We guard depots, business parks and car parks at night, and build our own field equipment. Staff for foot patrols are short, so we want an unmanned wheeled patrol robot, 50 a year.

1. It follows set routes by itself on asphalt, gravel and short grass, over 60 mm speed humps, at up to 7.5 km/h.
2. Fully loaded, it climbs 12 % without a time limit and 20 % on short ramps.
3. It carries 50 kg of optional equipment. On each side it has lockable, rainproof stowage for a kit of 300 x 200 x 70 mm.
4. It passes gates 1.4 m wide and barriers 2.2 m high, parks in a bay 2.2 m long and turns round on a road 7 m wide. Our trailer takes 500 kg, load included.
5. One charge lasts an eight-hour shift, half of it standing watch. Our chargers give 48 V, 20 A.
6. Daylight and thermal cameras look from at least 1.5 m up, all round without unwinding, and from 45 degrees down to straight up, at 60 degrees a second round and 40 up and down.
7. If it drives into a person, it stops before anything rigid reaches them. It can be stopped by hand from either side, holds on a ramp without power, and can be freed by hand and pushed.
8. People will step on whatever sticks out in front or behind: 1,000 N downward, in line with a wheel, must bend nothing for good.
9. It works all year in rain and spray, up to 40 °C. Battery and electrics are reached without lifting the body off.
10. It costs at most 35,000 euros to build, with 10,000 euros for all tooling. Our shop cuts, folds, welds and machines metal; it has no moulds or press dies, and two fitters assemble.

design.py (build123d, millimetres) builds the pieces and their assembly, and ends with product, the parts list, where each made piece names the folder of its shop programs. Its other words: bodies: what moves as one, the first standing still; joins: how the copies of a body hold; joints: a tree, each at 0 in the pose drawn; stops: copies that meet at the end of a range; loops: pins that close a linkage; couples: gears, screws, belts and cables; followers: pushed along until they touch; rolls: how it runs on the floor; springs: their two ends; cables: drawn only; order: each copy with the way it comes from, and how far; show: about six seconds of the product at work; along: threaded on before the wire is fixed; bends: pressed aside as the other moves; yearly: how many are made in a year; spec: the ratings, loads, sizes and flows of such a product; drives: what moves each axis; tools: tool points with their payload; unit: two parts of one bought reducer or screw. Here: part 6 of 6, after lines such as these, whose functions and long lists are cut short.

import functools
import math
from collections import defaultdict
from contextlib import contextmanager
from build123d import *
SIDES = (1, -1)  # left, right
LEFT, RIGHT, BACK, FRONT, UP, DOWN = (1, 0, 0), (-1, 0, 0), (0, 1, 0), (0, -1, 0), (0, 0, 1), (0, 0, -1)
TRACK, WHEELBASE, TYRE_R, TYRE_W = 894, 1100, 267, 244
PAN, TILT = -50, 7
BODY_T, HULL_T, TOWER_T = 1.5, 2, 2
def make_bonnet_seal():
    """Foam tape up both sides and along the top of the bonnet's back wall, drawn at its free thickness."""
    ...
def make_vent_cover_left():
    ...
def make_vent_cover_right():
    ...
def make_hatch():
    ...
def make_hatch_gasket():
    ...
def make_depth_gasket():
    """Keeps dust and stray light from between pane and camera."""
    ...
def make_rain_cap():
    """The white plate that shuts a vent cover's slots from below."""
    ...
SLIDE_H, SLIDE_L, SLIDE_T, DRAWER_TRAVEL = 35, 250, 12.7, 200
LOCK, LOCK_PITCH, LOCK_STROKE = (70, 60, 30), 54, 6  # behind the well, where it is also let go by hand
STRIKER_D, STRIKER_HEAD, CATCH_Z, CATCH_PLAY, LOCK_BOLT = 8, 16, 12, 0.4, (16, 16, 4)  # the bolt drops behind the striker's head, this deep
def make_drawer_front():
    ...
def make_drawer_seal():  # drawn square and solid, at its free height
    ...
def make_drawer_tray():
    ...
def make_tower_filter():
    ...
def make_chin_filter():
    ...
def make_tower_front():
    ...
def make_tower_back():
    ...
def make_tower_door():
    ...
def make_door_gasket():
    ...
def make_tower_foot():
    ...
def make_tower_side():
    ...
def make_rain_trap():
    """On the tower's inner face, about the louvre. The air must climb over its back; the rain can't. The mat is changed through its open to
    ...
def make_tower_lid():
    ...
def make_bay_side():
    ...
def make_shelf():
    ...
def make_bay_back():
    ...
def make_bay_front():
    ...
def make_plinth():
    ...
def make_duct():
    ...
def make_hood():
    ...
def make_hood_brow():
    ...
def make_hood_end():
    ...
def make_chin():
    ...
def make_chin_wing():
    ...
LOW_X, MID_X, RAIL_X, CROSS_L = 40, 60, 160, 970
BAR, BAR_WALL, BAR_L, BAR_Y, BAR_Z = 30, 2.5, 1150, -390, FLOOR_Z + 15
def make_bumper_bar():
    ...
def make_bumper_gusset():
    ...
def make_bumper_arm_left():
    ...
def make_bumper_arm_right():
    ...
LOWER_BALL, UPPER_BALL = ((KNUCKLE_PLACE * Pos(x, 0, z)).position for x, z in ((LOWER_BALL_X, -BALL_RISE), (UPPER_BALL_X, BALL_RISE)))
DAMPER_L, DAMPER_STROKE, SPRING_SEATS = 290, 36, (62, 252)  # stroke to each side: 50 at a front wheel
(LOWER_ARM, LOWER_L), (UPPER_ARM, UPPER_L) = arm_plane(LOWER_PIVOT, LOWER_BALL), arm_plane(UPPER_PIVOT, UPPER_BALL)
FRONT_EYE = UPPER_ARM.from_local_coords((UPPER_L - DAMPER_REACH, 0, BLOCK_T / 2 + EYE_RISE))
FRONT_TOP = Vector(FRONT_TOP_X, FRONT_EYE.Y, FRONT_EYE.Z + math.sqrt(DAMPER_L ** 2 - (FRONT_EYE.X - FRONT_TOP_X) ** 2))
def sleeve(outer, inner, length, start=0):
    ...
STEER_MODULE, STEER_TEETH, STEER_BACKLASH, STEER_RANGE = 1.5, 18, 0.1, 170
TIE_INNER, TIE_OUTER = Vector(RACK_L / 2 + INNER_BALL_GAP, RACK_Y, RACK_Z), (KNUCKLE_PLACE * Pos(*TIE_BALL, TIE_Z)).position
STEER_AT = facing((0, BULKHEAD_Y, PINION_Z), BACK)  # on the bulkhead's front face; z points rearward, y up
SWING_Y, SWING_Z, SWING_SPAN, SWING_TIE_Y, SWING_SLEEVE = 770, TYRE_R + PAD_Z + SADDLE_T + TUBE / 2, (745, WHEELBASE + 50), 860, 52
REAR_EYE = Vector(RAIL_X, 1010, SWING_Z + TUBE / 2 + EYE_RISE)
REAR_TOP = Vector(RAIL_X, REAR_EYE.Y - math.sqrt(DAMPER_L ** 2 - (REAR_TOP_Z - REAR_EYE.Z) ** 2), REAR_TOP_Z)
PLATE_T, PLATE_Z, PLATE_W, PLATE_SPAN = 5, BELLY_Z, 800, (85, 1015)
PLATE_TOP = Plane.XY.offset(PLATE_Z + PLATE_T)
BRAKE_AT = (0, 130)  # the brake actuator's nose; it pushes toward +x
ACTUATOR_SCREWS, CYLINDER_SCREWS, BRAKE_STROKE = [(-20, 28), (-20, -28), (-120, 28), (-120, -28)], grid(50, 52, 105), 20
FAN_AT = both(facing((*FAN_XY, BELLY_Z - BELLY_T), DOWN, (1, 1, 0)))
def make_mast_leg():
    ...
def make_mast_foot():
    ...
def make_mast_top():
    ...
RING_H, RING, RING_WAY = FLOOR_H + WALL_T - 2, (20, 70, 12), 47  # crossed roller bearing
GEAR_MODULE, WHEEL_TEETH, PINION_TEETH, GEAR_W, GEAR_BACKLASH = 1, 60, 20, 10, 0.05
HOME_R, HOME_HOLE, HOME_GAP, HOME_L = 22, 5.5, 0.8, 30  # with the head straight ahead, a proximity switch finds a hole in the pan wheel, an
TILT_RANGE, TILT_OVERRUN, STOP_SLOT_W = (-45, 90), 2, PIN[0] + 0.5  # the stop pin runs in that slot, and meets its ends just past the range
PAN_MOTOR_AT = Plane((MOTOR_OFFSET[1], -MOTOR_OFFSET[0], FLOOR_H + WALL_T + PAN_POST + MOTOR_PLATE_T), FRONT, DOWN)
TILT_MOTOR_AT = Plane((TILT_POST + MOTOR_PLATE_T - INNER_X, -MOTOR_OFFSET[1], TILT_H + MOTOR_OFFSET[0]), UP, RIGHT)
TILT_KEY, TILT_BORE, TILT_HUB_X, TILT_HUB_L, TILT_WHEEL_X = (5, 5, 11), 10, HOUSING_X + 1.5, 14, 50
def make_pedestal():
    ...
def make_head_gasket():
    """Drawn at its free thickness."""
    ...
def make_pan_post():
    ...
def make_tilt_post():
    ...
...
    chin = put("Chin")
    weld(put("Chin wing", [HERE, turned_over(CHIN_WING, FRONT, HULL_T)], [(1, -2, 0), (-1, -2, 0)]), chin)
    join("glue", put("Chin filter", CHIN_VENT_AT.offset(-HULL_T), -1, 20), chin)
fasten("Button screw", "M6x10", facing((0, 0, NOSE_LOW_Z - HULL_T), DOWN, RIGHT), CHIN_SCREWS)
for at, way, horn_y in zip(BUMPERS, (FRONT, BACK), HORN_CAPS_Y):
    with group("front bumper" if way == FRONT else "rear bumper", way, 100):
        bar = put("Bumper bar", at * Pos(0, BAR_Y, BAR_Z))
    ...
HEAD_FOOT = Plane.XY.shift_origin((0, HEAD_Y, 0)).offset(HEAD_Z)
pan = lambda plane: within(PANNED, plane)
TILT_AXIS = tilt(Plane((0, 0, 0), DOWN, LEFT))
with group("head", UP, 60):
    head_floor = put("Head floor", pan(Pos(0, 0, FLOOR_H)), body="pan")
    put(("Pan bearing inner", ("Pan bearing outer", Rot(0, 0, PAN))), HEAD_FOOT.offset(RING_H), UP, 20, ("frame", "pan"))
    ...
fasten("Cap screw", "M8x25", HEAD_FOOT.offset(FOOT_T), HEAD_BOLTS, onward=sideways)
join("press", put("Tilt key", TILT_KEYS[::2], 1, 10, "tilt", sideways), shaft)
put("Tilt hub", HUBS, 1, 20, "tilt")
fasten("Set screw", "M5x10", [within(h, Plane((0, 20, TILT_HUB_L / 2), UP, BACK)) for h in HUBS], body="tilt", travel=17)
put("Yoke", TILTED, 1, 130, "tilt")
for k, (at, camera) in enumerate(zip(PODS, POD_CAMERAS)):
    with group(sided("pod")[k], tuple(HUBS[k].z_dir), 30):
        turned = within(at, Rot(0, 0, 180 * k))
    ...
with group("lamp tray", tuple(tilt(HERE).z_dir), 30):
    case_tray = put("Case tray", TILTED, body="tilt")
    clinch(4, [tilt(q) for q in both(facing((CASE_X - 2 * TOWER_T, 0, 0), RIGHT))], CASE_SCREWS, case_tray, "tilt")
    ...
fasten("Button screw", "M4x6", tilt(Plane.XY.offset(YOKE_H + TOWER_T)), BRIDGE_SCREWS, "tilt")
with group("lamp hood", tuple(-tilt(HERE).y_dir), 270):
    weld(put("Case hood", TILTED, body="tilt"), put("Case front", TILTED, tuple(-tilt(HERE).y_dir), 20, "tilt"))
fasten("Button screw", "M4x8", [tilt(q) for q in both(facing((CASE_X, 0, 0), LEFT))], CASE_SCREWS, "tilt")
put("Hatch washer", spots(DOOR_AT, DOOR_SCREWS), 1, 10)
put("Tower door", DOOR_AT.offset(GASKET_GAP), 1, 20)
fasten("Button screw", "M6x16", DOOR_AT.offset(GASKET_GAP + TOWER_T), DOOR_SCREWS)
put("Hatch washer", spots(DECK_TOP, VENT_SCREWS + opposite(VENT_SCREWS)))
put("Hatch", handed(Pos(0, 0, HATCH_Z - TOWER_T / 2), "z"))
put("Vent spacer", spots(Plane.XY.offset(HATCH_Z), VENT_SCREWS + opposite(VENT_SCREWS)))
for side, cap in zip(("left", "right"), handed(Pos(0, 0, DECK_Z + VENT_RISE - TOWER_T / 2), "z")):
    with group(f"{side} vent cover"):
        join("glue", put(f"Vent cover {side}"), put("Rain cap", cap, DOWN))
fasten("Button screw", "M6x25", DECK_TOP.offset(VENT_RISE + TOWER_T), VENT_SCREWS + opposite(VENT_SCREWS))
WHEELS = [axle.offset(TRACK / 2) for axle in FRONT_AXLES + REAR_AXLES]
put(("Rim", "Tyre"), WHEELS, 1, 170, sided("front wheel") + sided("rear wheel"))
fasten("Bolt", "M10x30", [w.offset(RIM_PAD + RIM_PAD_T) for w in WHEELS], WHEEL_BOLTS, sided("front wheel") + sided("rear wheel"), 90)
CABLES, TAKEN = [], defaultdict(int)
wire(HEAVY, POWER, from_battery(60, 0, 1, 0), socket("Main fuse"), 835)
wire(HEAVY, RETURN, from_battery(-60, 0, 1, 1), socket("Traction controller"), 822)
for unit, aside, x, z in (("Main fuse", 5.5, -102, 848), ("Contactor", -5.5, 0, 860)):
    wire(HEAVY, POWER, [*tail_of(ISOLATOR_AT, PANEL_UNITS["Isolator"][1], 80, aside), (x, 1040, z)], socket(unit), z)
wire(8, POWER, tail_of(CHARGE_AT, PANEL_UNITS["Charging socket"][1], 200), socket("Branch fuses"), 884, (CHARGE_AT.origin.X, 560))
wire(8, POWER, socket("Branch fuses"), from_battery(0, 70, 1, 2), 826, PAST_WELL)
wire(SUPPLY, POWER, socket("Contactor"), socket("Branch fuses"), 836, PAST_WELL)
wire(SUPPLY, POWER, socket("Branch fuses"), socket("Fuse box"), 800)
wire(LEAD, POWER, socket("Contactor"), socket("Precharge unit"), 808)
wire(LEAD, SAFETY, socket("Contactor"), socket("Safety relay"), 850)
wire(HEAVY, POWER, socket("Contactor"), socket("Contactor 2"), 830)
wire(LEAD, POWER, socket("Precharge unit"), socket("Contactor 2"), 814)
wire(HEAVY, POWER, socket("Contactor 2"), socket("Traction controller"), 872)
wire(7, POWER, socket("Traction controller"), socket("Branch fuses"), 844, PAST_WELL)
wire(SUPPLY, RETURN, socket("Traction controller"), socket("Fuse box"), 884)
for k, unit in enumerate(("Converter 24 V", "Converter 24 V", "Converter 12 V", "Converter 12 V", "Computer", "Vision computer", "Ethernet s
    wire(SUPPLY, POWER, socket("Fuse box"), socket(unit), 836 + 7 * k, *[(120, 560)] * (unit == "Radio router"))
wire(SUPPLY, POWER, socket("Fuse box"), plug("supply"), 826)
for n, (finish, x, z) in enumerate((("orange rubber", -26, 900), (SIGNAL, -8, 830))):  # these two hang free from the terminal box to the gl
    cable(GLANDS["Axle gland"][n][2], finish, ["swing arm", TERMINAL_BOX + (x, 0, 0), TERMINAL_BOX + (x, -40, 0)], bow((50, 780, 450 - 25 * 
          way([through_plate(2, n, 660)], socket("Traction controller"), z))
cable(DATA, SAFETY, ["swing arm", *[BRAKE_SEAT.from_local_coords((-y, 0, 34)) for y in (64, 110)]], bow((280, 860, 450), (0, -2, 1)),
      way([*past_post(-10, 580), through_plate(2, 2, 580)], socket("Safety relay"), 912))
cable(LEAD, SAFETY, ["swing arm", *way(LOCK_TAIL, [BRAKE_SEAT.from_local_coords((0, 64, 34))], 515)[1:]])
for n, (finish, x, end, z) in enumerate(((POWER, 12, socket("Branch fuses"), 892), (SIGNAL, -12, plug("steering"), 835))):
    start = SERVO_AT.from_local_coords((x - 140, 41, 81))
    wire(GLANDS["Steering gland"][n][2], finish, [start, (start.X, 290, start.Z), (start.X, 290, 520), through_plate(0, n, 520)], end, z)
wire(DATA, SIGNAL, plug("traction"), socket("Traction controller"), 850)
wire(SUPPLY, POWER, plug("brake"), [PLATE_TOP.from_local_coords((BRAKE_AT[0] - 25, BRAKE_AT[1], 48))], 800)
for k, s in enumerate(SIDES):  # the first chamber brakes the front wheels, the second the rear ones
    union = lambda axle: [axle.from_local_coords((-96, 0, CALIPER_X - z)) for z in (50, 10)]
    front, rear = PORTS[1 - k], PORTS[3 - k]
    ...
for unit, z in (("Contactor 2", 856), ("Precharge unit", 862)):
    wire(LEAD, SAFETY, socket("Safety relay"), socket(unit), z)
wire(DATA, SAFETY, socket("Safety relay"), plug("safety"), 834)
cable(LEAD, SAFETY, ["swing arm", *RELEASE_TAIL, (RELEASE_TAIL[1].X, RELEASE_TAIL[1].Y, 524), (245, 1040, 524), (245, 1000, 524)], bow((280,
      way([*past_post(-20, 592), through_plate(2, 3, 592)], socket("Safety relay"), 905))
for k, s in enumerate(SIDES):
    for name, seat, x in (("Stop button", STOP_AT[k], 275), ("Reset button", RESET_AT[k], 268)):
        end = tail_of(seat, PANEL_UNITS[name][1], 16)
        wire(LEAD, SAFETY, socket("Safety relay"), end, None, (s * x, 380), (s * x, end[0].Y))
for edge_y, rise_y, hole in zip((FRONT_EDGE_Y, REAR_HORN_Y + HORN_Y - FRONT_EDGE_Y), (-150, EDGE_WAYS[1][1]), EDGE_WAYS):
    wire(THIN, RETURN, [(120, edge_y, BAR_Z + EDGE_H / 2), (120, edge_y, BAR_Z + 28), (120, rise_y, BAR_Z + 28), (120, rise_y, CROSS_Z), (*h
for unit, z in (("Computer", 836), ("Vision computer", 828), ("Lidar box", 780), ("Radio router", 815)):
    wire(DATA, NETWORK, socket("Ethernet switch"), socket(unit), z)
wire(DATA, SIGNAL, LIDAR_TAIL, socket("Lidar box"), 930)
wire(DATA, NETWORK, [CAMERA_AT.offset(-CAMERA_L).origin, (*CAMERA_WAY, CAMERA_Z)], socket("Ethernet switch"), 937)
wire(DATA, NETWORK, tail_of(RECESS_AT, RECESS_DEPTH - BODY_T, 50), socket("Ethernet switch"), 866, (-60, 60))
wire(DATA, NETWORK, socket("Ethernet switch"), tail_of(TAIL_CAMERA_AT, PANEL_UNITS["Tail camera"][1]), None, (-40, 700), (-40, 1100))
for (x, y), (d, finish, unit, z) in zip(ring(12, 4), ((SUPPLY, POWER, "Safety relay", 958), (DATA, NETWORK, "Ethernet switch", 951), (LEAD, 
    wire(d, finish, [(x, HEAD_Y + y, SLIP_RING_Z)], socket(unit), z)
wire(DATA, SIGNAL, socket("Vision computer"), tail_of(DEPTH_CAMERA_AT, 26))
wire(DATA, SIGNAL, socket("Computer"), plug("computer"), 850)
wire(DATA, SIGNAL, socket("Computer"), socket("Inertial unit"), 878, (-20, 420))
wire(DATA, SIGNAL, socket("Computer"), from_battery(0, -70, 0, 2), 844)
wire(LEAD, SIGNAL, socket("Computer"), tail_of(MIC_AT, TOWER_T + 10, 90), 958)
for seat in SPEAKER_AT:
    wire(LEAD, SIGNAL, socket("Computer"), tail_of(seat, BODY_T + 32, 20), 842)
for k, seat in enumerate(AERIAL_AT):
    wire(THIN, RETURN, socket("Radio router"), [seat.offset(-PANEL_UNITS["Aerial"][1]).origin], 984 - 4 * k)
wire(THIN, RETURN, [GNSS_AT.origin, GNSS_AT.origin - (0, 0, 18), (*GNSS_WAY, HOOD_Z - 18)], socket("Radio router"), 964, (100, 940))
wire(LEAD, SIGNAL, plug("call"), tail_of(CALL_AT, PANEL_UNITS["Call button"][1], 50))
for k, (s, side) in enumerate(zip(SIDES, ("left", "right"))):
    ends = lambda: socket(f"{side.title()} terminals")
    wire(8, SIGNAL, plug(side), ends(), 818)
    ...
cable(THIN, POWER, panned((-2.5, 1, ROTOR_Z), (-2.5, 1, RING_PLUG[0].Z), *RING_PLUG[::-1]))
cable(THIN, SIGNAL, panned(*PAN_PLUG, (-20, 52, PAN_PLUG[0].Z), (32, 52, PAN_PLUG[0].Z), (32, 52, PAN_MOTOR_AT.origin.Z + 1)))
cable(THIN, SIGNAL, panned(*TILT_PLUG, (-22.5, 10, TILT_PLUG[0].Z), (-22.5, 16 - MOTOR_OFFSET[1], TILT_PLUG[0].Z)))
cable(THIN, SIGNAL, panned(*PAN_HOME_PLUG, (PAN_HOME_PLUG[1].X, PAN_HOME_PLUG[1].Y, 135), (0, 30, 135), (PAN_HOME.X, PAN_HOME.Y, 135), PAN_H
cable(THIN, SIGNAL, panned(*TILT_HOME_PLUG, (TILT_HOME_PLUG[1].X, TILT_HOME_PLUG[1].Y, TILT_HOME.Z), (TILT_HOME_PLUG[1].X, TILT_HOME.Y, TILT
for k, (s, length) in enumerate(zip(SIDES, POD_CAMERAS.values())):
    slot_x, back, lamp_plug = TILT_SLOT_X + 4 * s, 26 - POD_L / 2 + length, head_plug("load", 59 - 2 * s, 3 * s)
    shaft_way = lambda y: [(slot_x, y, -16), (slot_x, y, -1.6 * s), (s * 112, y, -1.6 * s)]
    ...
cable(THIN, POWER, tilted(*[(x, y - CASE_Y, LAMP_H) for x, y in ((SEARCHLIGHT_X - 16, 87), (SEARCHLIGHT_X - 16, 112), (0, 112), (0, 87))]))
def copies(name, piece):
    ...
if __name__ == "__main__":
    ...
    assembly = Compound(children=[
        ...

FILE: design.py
        *copies("Red flasher pad", make_flasher_pad()),  # Red flasher pad
        *copies("Blue flasher", make_flasher_base()),  # Blue flasher
        *copies("Blue flasher lens", make_flasher_lens()),  # Blue flasher lens
        *copies("Blue flasher pad", make_flasher_pad()),  # Blue flasher pad
        *copies("Probe", make_probe()),  # Probe
        *copies("Nose camera", make_nose_camera()),  # Nose camera
        *copies("Call button", make_panel_unit("Call button")),  # Call button
        *copies("Panel nut M22", make_nut(22, 4, 26)),  # Panel nut M22
        *copies("Reset button", make_panel_unit("Reset button")),  # Reset button
        *copies("Panel nut M16", make_nut(16, 4, 19)),  # Panel nut M16
        *copies("Stop button", make_panel_unit("Stop button")),  # Stop button
        *copies("Aerial", make_panel_unit("Aerial")),  # Aerial
        *copies("Panel nut M8", make_nut(8, 4, 11)),  # Panel nut M8
        *copies("Tail camera", make_panel_unit("Tail camera")),  # Tail camera
        *copies("Charging socket", make_panel_unit("Charging socket")),  # Charging socket
        *copies("Isolator", make_panel_unit("Isolator")),  # Isolator
        *copies("Sonar", make_sonar()),  # Sonar
        *copies("Depth camera", make_depth_camera()),  # Depth camera
        *copies("Depth pane", make_depth_pane()),  # Depth pane
        *copies("Depth gasket", make_depth_gasket()),  # Depth gasket
        *copies("Depth spacer", sleeve(*SPACERS["Depth spacer"])),  # Depth spacer
        *copies("Speaker", make_speaker()),  # Speaker
        *copies("Drawer lock", make_drawer_lock()),  # Drawer lock
        *copies("Lock bolt", make_lock_bolt()),  # Lock bolt
        *copies("Slide rail", make_slide_rail()),  # Slide rail
        *copies("Slide runner", make_slide_runner()),  # Slide runner
        *copies("Drawer front", make_drawer_front()),  # Drawer front
        *copies("Drawer tray", make_drawer_tray()),  # Drawer tray
        *copies("Drawer seal", make_drawer_seal()),  # Drawer seal
        *copies("Handle", make_handle()),  # Handle
        *copies("Striker", make_striker()),  # Striker
        *copies("Hatch gasket", make_hatch_gasket()),  # Hatch gasket
        *copies("Bonnet seal", make_bonnet_seal()),  # Bonnet seal
        *copies("Body screw", make_body_screw()),  # Body screw
        *copies("Mast foot", make_mast_foot()),  # Mast foot
        *copies("Mast leg", make_mast_leg()),  # Mast leg
        *copies("Mast top", make_mast_top()),  # Mast top
        *copies("Cap screw M8x30", make_cap_screw(8, 30)),  # Cap screw M8x30
        *copies("Tower front", make_tower_front()),  # Tower front
        *copies("Tower side", make_tower_side()),  # Tower side
        *copies("Tower back", make_tower_back()),  # Tower back
        *copies("Tower lid", make_tower_lid()),  # Tower lid
        *copies("Bay side", make_bay_side()),  # Bay side
        *copies("Bay back", make_bay_back()),  # Bay back
        *copies("Shelf", make_shelf()),  # Shelf
        *copies("Clinch nut M5", make_clinch_nut(5)),  # Clinch nut M5
        *copies("Bay front", make_bay_front()),  # Bay front
        *copies("Plinth", make_plinth()),  # Plinth
        *copies("Duct", make_duct()),  # Duct
        *copies("Tower foot", make_tower_foot()),  # Tower foot
        *copies("Tower filter", make_tower_filter()),  # Tower filter
        *copies("Rain trap", make_rain_trap()),  # Rain trap
        *copies("Door gasket", make_door_gasket()),  # Door gasket
        *copies("Head gasket", make_head_gasket()),  # Head gasket
        *copies("Microphones", make_microphones()),  # Microphones
        *copies("Shelf grommet", make_shelf_grommet()),  # Shelf grommet
        *copies("Small grommet", make_small_grommet(GROMMETS["Small grommet"])),  # Small grommet
        *copies("Lidar base", make_lidar_base()),  # Lidar base
        *copies("Lidar window", make_lidar_window()),  # Lidar window
        *copies("Lidar cap", make_lidar_cap()),  # Lidar cap
        *copies("Lidar rotor", make_lidar_rotor()),  # Lidar rotor
        *copies("Button screw M6x10", make_button_screw(6, 10)),  # Button screw M6x10
        *copies("Tower camera", make_tower_camera()),  # Tower camera
        *copies("Tower camera optics", make_tower_camera_optics()),  # Tower camera optics
        *copies("Camera lamp", make_camera_lamp()),  # Camera lamp
        *copies("Button screw M5x10", make_button_screw(5, 10)),  # Button screw M5x10
        *copies("Hood", make_hood()),  # Hood
        *copies("Hood brow", make_hood_brow()),  # Hood brow
        *copies("Hood end", make_hood_end()),  # Hood end
        *copies("Satellite aerial", make_gnss_aerial()),  # Satellite aerial
        *copies("Mast shim", sleeve(*SPACERS["Mast shim"])),  # Mast shim
        *copies("Chin", make_chin()),  # Chin
        *copies("Chin wing", make_chin_wing()),  # Chin wing
        *copies("Chin filter", make_chin_filter()),  # Chin filter
        *copies("Bumper bar", make_bumper_bar()),  # Bumper bar
        *copies("Bumper gusset", make_bumper_gusset()),  # Bumper gusset
        *copies("Contact edge", make_contact_edge()),  # Contact edge
        *copies("Tube plug", make_tube_plug()),  # Tube plug
        *copies("Bumper arm left", make_bumper_arm_left()),  # Bumper arm left
        *copies("Bumper arm right", make_bumper_arm_right()),  # Bumper arm right
        *copies("Bolt M10x16", make_bolt(10, 16)),  # Bolt M10x16
        *copies("Horn washer", sleeve(20, 10.5, HULL_T)),  # Horn washer
        *copies("Head floor", make_head_floor()),  # Head floor
        *copies("Pan bearing inner", make_ring_inner()),  # Pan bearing inner
        *copies("Pan bearing outer", make_ring_outer()),  # Pan bearing outer
        *copies("Pan wheel", make_pan_wheel()),  # Pan wheel
        *copies("Pan post", make_pan_post()),  # Pan post
        *copies("Pan motor", make_gear_motor()),  # Pan motor
        *copies("Pan motor shaft", make_gear_motor_shaft()),  # Pan motor shaft
        *copies("Motor plate", make_motor_plate()),  # Motor plate
        *copies("Button screw M4x8", make_button_screw(4, 8)),  # Button screw M4x8
        *copies("Home switch", make_proximity_switch(5, HOME_L)),  # Home switch
        *copies("Panel nut M5", make_nut(5, 4, 7)),  # Panel nut M5
        *copies("Head pinion", make_head_pinion()),  # Head pinion
        *copies("Set screw M4x5", make_set_screw(4, 5)),  # Set screw M4x5
        *copies("Button screw M4x10", make_button_screw(4, 10)),  # Button screw M4x10
        *copies("Head drive wall", make_head_drive_wall()),  # Head drive wall
        *copies("Pin", make_pin()),  # Pin
        *copies("Bearing 6804 inner", make_inner_ring(6804)),  # Bearing 6804 inner
        *copies("Bearing 6804 outer", make_outer_ring(6804)),  # Bearing 6804 outer
        *copies("Tilt shaft", make_tilt_shaft()),  # Tilt shaft
        *copies("Tilt key", make_key(TILT_KEY)),  # Tilt key
        *copies("Tilt wheel", make_tilt_wheel()),  # Tilt wheel
        *copies("Tilt post", make_tilt_post()),  # Tilt post
        *copies("Tilt motor", make_gear_motor()),  # Tilt motor
        *copies("Tilt motor shaft", make_gear_motor_shaft()),  # Tilt motor shaft
        *copies("Head board spacer", sleeve(*SPACERS["Head board spacer"])),  # Head board spacer
        *copies("Head board", make_head_board()),  # Head board
        *copies("Cap screw M3x12", make_cap_screw(3, 12)),  # Cap screw M3x12
        *copies("Head wall", make_head_wall()),  # Head wall
        *copies("Cap screw M5x20", make_cap_screw(5, 20)),  # Cap screw M5x20
        *copies("Tilt seal", sleeve(28.2, 19.99, 4)),  # Tilt seal
        *copies("Pedestal", make_pedestal()),  # Pedestal
        *copies("Cap screw M3x25", make_cap_screw(3, 25)),  # Cap screw M3x25
        *copies("Slip ring spacer", sleeve(*SPACERS["Slip ring spacer"])),  # Slip ring spacer
        *copies("Slip ring", make_slip_ring()),  # Slip ring
        *copies("Head cover", make_head_cover()),  # Head cover
        *copies("Tilt hub", make_tilt_hub()),  # Tilt hub
        *copies("Set screw M5x10", make_set_screw(5, 10)),  # Set screw M5x10
        *copies("Yoke", make_yoke()),  # Yoke
        *copies("Pod", make_pod()),  # Pod
        *copies("Pod front", make_pod_front()),  # Pod front
        *copies("Pod back", make_pod_back()),  # Pod back
        *copies("Pod rim", make_pod_rim()),  # Pod rim
        *copies("Clinch nut M4", make_clinch_nut(4)),  # Clinch nut M4
        *copies("Zoom window", make_pod_window()),  # Zoom window
        *copies("Pod face", make_pod_face()),  # Pod face
        *copies("Cap screw M5x16", make_cap_screw(5, 16)),  # Cap screw M5x16
        *copies("Pod plug", make_pod_plug()),  # Pod plug
        *copies("Zoom camera", make_pod_camera(POD_CAMERAS["Zoom camera"])),  # Zoom camera
        *copies("Sunshade left", make_sunshade_left()),  # Sunshade left
        *copies("Pod gasket", make_pod_gasket()),  # Pod gasket
        *copies("Lid washer", sleeve(*SPACERS["Lid washer"])),  # Lid washer
        *copies("Lid screw", make_button_screw(4, 10)),  # Lid screw
        *copies("Thermal window", make_pod_window()),  # Thermal window
        *copies("Thermal camera", make_pod_camera(POD_CAMERAS["Thermal camera"])),  # Thermal camera
        *copies("Sunshade right", make_sunshade_right()),  # Sunshade right
        *copies("Case tray", make_case_tray()),  # Case tray
        *copies("Searchlight", make_searchlight()),  # Searchlight
        *copies("Searchlight lens", make_searchlight_lens()),  # Searchlight lens
        *copies("Beacon", make_beacon()),  # Beacon
        *copies("Beacon lens", make_beacon_lens()),  # Beacon lens
        *copies("Case hood", make_case_hood()),  # Case hood
        *copies("Case front", make_case_front()),  # Case front
        *copies("Tower door", make_tower_door()),  # Tower door
        *copies("Hatch", make_hatch()),  # Hatch
        *copies("Vent spacer", sleeve(*SPACERS["Vent spacer"])),  # Vent spacer
        *copies("Vent cover left", make_vent_cover_left()),  # Vent cover left
        *copies("Rain cap", make_rain_cap()),  # Rain cap
        *copies("Vent cover right", make_vent_cover_right()),  # Vent cover right
        *copies("Button screw M6x25", make_button_screw(6, 25)),  # Button screw M6x25
        *copies("Rim", make_rim()),  # Rim
        *copies("Tyre", make_tyre()),  # Tyre
        *copies("Bolt M10x30", make_bolt(10, 30)),  # Bolt M10x30
    ])


# ---------------------------------------------------------------- joints
def point(v, k=0):
    v = Vector(v)
    return xyz((v.X * SIDES[k], v.Y, v.Z))


def joint(name, kind, on, at, axis, span=None, moves=None, **words):
    return {"name": name, "type": kind, "on": on, "moves": moves or name, "at": xyz(at), "axis": xyz(axis), **({"range": span} if span else {}), **words}


def swing_limits(pivot, axis, eye, top):
    """The angles of an arm at which its damper comes to either end of its stroke."""
    length = lambda a: (Vector(pivot) + (eye - Vector(pivot)).rotate(Axis((0, 0, 0), axis), a) - top).length
    return [s * max(a / 10 for a in range(200) if abs(length(s * a / 10) - DAMPER_L) <= DAMPER_STROKE) for s in (-1, 1)]


FRONT_TRAVEL, REAR_TRAVEL = swing_limits(UPPER_ARM.origin, FRONT, FRONT_EYE, FRONT_TOP), swing_limits((RAIL_X, SWING_Y, SWING_Z), LEFT, REAR_EYE, REAR_TOP)
RACK_RATE = math.pi * STEER_MODULE * STEER_TEETH / 360  # mm a degree
JOINTS = [joint("steering", "hinge", "frame", STEER_AT.origin, BACK, [-STEER_RANGE, STEER_RANGE], "pinion"),
          joint("rack", "slide", "frame", RACK_AT.origin, LEFT, [s * round(STEER_RANGE * RACK_RATE, 2) for s in (-1, 1)]),
          joint("swing arm", "hinge", "frame", (0, SWING_Y, SWING_Z), LEFT, REAR_TRAVEL),
          joint("traction rotor", "hinge", "swing arm", MOTOR_AT.origin, LEFT),
          joint("brake release", "hinge", "swing arm", BRAKE_SEAT.from_local_coords(RELEASE_PIVOT), DOWN, [0, RELEASE_SWING], "release lever", holds_by=["Parking brake-1", "Release lever-1"]),
          joint("brake", "slide", "frame", PLATE_TOP.from_local_coords((*BRAKE_AT, 26)), LEFT, [0, BRAKE_STROKE], "brake rod"),
          joint("brake piston", "slide", "frame", PLATE_TOP.from_local_coords((BRAKE_AT[0] + 100, BRAKE_AT[1], 26)), LEFT, [0, BRAKE_STROKE]),
          joint("lidar", "hinge", "frame", LIDAR_AT.offset(40).origin, UP, moves="lidar rotor"),
          joint("pan", "hinge", "frame", HEAD_FOOT.offset(RING_H).origin, UP),
          joint("tilt", "hinge", "pan", TILT_AXIS.origin, -TILT_AXIS.z_dir, [TILT + a for a in TILT_RANGE]),
          joint("pan pinion", "hinge", "pan", pan(PAN_MOTOR_AT).origin, UP),
          joint("tilt pinion", "hinge", "pan", pan(TILT_MOTOR_AT).origin, -TILT_AXIS.z_dir)]
LOOPS, SPRINGS, STOPS = [], [], []
for k, side in enumerate(("left", "right")):
    hinge_axis = (0, -SIDES[k], 0)  # a positive angle lifts the wheel
    JOINTS += [joint(f"{side} upper arm", "hinge", "frame", point(UPPER_ARM.origin, k), hinge_axis, FRONT_TRAVEL),
               joint(f"{side} lower arm", "hinge", "frame", point(LOWER_ARM.origin, k), hinge_axis, [-14, 14]),  # it follows the upper arm, through about 11 each way
               joint(f"{side} knuckle", "ball", f"{side} upper arm", point(UPPER_BALL, k), point((UPPER_BALL - LOWER_BALL).normalized(), k), {"tilt": [-20, 20], "lean": [-20, 20], "turn": [-40, 40]}),
               joint(f"{side} tie rod", "ball", "rack", point(TIE_INNER, k), TIE_AT[k].z_dir, [-28, 28]),
               joint(f"{side} front wheel", "hinge", f"{side} knuckle", WHEELS[k].origin, LEFT),
               joint(f"{side} rear wheel", "hinge", "swing arm", WHEELS[2 + k].origin, LEFT),
               joint(f"{side} fan", "hinge", "frame", FAN_AT[k].offset(-14).origin, UP),
               joint(f"{side} drawer lock", "slide", "frame", LOCKS[k].from_local_coords((0, BOLT_Y, CATCH_Z - LOCK_BOLT[2] / 2)), UP, [0, LOCK_STROKE]),
               joint(f"{side} drawer", "slide", "frame", DRAWERS[k].origin, DRAWERS[k].z_dir, [0, DRAWER_TRAVEL], after={f"{side} drawer lock": LOCK_STROKE},
                     holds_by=[f"Slide rail-{2 * k + 1}", f"Slide runner-{2 * k + 1}"])]
    LOOPS += [{"between": [f"{side} lower arm", f"{side} knuckle"], "at": point(LOWER_BALL, k), "axis": xyz(UP), "type": "ball"},
              {"between": [f"{side} tie rod", f"{side} knuckle"], "at": point(TIE_OUTER, k), "axis": xyz(UP), "type": "ball"}]
    for n, end, arm, pin, eye, top, span in ((k + 1, "front", f"{side} upper arm", hinge_axis, FRONT_EYE, FRONT_TOP, FRONT_TRAVEL), (k + 3, "rear", "swing arm", LEFT, REAR_EYE, REAR_TOP, REAR_TRAVEL)):
        rod, tube, line = f"{side} {end} damper rod", f"{side} {end} damper tube", (top - eye).normalized()
        JOINTS += [joint(rod, "hinge", "frame", point(top, k), pin, [-15, 15]), joint(tube, "slide", rod, point(eye + line * PISTON_Z, k), point(line, k), [-DAMPER_STROKE, DAMPER_STROKE])]
        LOOPS.append({"between": [tube, arm], "at": point(eye, k), "axis": xyz(pin)})
        SPRINGS.append({"copy": f"Coil spring-{n}", "from": [tube, point(eye + line * SPRING_SEATS[0], k)], "to": [rod, point(eye + line * SPRING_SEATS[1], k)]})
        STOPS += [{"joint": arm, "at": a, "between": [f"Damper tube-{n}", f"Damper rod-{n}"]} for a in span if n < 4]
HEAD_RATIO = WHEEL_TEETH / PINION_TEETH

product = {
    "name": "Wheeled security patrol robot",
    "yearly": 50,

    "pieces": PIECES,
    "bodies": BODIES,
    "joins": JOINS,
    "joints": JOINTS,
    "loops": LOOPS,
    "stops": STOPS,
    "springs": SPRINGS,
    "bends": [[f"Rack gaiter-{n}", copy] for n in (1, 2) for copy in ("Rack-1", f"Rack end socket-{n}", f"Rack end stud-{n}", f"Thin nut M12-{n}", f"Tie rod-{n}")],  # the gaiters stretch and fold with the rack
    "couples": [{"follows": "rack", "drive": "steering", "ratio": round(RACK_RATE, 5), "between": ["Rack-1", "Steering pinion-1"]},
                {"follows": "traction rotor", "drive": "right rear wheel", "ratio": DRIVE_RATIO, "between": ["Input shaft-1", "Half shaft right-1"], "unit": True},
                {"follows": "left rear wheel", "drive": "right rear wheel", "ratio": 1, "between": ["Half shaft left-1", "Half shaft right-1"], "unit": True},
                {"follows": "pan pinion", "drive": "pan", "ratio": HEAD_RATIO, "between": ["Head pinion-1", "Pan wheel-1"]},
                {"follows": "tilt pinion", "drive": "tilt", "ratio": -HEAD_RATIO, "between": ["Head pinion-2", "Tilt wheel-1"]}],
    "followers": [{"joint": "brake piston", "between": ["Master piston-1", "Brake push rod-1"], "toward": -1}],
    "rolls": {"along": xyz(FRONT), "wheels": [[wheel, f"Tyre-{n + 1}"] for n, wheel in enumerate(sided("front wheel") + sided("rear wheel"))]},
    "drives": [{"joint": "right rear wheel", "by": ["Traction motor-1", "Traction rotor-1"], "rated": 235, "peak": 478, "speed": 450, "brake": True},  # it drives both rear wheels, at 92%
               {"joint": "steering", "by": ["Steering servo-1", "Steering servo shaft-1"], "rated": 37, "peak": 60, "speed": 450},
               {"joint": "brake", "by": ["Brake actuator-1", "Brake push rod-1"], "rated": 1000, "peak": 1000, "speed": 40},
               {"joint": "pan", "by": ["Pan motor-1", "Pan motor shaft-1"], "rated": 5, "peak": 8, "speed": 60},
               {"joint": "tilt", "by": ["Tilt motor-1", "Tilt motor shaft-1"], "rated": 10, "peak": 15, "speed": 40},
               {"joint": "lidar", "by": ["Lidar base-1", "Lidar rotor-1"], "rated": 0.02, "peak": 0.05, "speed": 3600},
               *[{"joint": lock, "by": [f"Drawer lock-{k + 1}", f"Lock bolt-{k + 1}"], "rated": 60, "peak": 90, "speed": 20} for k, lock in enumerate(sided("drawer lock"))],
               *[{"joint": fan, "by": [f"Fan-{k + 1}", f"Fan rotor-{k + 1}"], "rated": 0.008, "peak": 0.015, "speed": 12000} for k, fan in enumerate(sided("fan"))]],
    "tools": [{"on": "Equipment plate-1", "at": [0, 550, PLATE_Z + PLATE_T], "payload_kg": 50}],
    # Rails
    #   48 V, 60 A, 120 A peak: battery (200 A peak) > main fuse 125 A > isolator > two contactors > traction controller, in 25 mm2; the return goes to the controller's minus bar
    #     at a start the first contactor closes, the precharge unit fills the drives' capacitors round the second, and that closes one second later
    #   48 V, 11 A, unswitched: first contactor's inlet > branch fuse 25 A > fuse box > both converters, in 2.5 mm2; charging socket > branch fuse 25 A > battery, 20 A
    #   24 V, 25 A: converter > fuse box > computer 2.5 A, vehicle board 6 A, safety relay with coils, brake and lock 3 A; safety relay > slip ring > head 5.3 A; 16.8 A in all
    #     on the vehicle board each side's outside leads have a fuse of 3 A, so a chafed one leaves controller, watchdog and brake bridge alive
    #   12 V, 15 A: converter > fuse box > vision computer, router, lidar box, switch; 7.5 A in all; the switch feeds the five network cameras by PoE, 30 W
    # Motors and brakes
    #   traction motor, 100 A peak: traction controller, orange 3 x 16 mm2; its encoder: the grey cable beside it; the controller is on the vehicle board's CAN bus
    #   steering servo, 20 A peak, driver and absolute encoder built in: 2 x 4 mm2 from the controller's switched bar by a branch fuse of 25 A, CAN from the vehicle board
    #   parking brake, 1.3 A, on without current: an instant output of the safety relay, yellow; differential lock, 0.5 A, on without current: its delayed output
    #   brake actuator, 2.5 A, and its potentiometer: low-loss bridge and analogue input of the vehicle board, one cable; master cylinder > front and rear circuits > calipers, the hoses drawn solid
    #     it brakes only while the robot rolls: at rest, without current or with the watchdog down it runs home, so the hand lever alone frees the robot for pushing or towing
    #   drawer locks, 0.25 A each, and their door contacts: two switches with freewheel diodes and two inputs of the vehicle board, one four-core lead each
    #   pan and tilt motors, 1.5 A each, and their encoders: two bridges and two counters of the head board, one six-core cable each; their home switches: two inputs of it
    #     the tilt's switch sees steel above level and the slot below it, so it knows which way home is
    #   fans, lamps and flashers: five switches of the vehicle board > left and right terminals > one lead each; searchlights and beacon: head board, through the tilt shaft
    #   lidar's spin motor: its own driver, inside it
    # Sensors
    #   eight rangers, in two chains, and two probes: RS485 of the vehicle board, by the terminals; call button: an input of the vehicle board
    #   zoom and thermal cameras: tilt shaft > slip ring > a network cable and a port of the switch each; lidar: its box > switch; depth camera: USB of the vision computer
    #   inertial unit, battery management, microphones and speakers: ports of the computer; five whip aerials and the satellite aerial: coaxial leads to the router
    # Stop circuit, yellow
    #   two stop buttons, two contact edges, the hand lever's switch, the radio stop and the two dry contacts of the vehicle board's watchdog relay > safety relay, two channels, which reads back both contactors
    #   it drops at once the parking brake, the contactors (traction, steering) and the head's 24 V (pan, tilt), and one second later the differential lock;
    #   on its signal contact the vehicle board adds the hydraulic brakes; the cameras stay live, and either reset button starts it again, but not with the hand lever latched
    #   lidar and rangers slow it to 0.3 m/s within 2 m of anything and to 0.15 m/s within 0.6 m, and halt it 0.3 m short;
    #   the vehicle board compares its rangers with the wheel's speed, and lets the watchdog drop if it is too fast
    "cables": CABLES,
    "order": STEPS[0],
    "show": [{"move": {"roll": 700, "pan": 50, "tilt": TILT, "lidar": 720}, "seconds": 1.6},
             {"move": {"steering": 160, "left upper arm": 1.6, "right upper arm": 1.6, "pan": 140, "tilt": 60}, "seconds": 1.3},
             {"move": {"steering": -160, "pan": -40, "tilt": -25}, "seconds": 1.6},
             {"move": {"steering": 0, "left upper arm": 0, "right upper arm": 0, "brake": BRAKE_STROKE, "pan": 0, "tilt": 0, "lidar": 1800}, "seconds": 1},
             {"light": True, "seconds": 0.8}],
    "spec": {"grams": 350000, "volts": 48, "watts": 2800, "run_hours": 8,
             "loads": [{"on": "Bumper bar-1", "newtons": 1000, "way": xyz(DOWN), "at": [TRACK / 2, BAR_Y, BAR_Z + BAR / 2]}]},
}
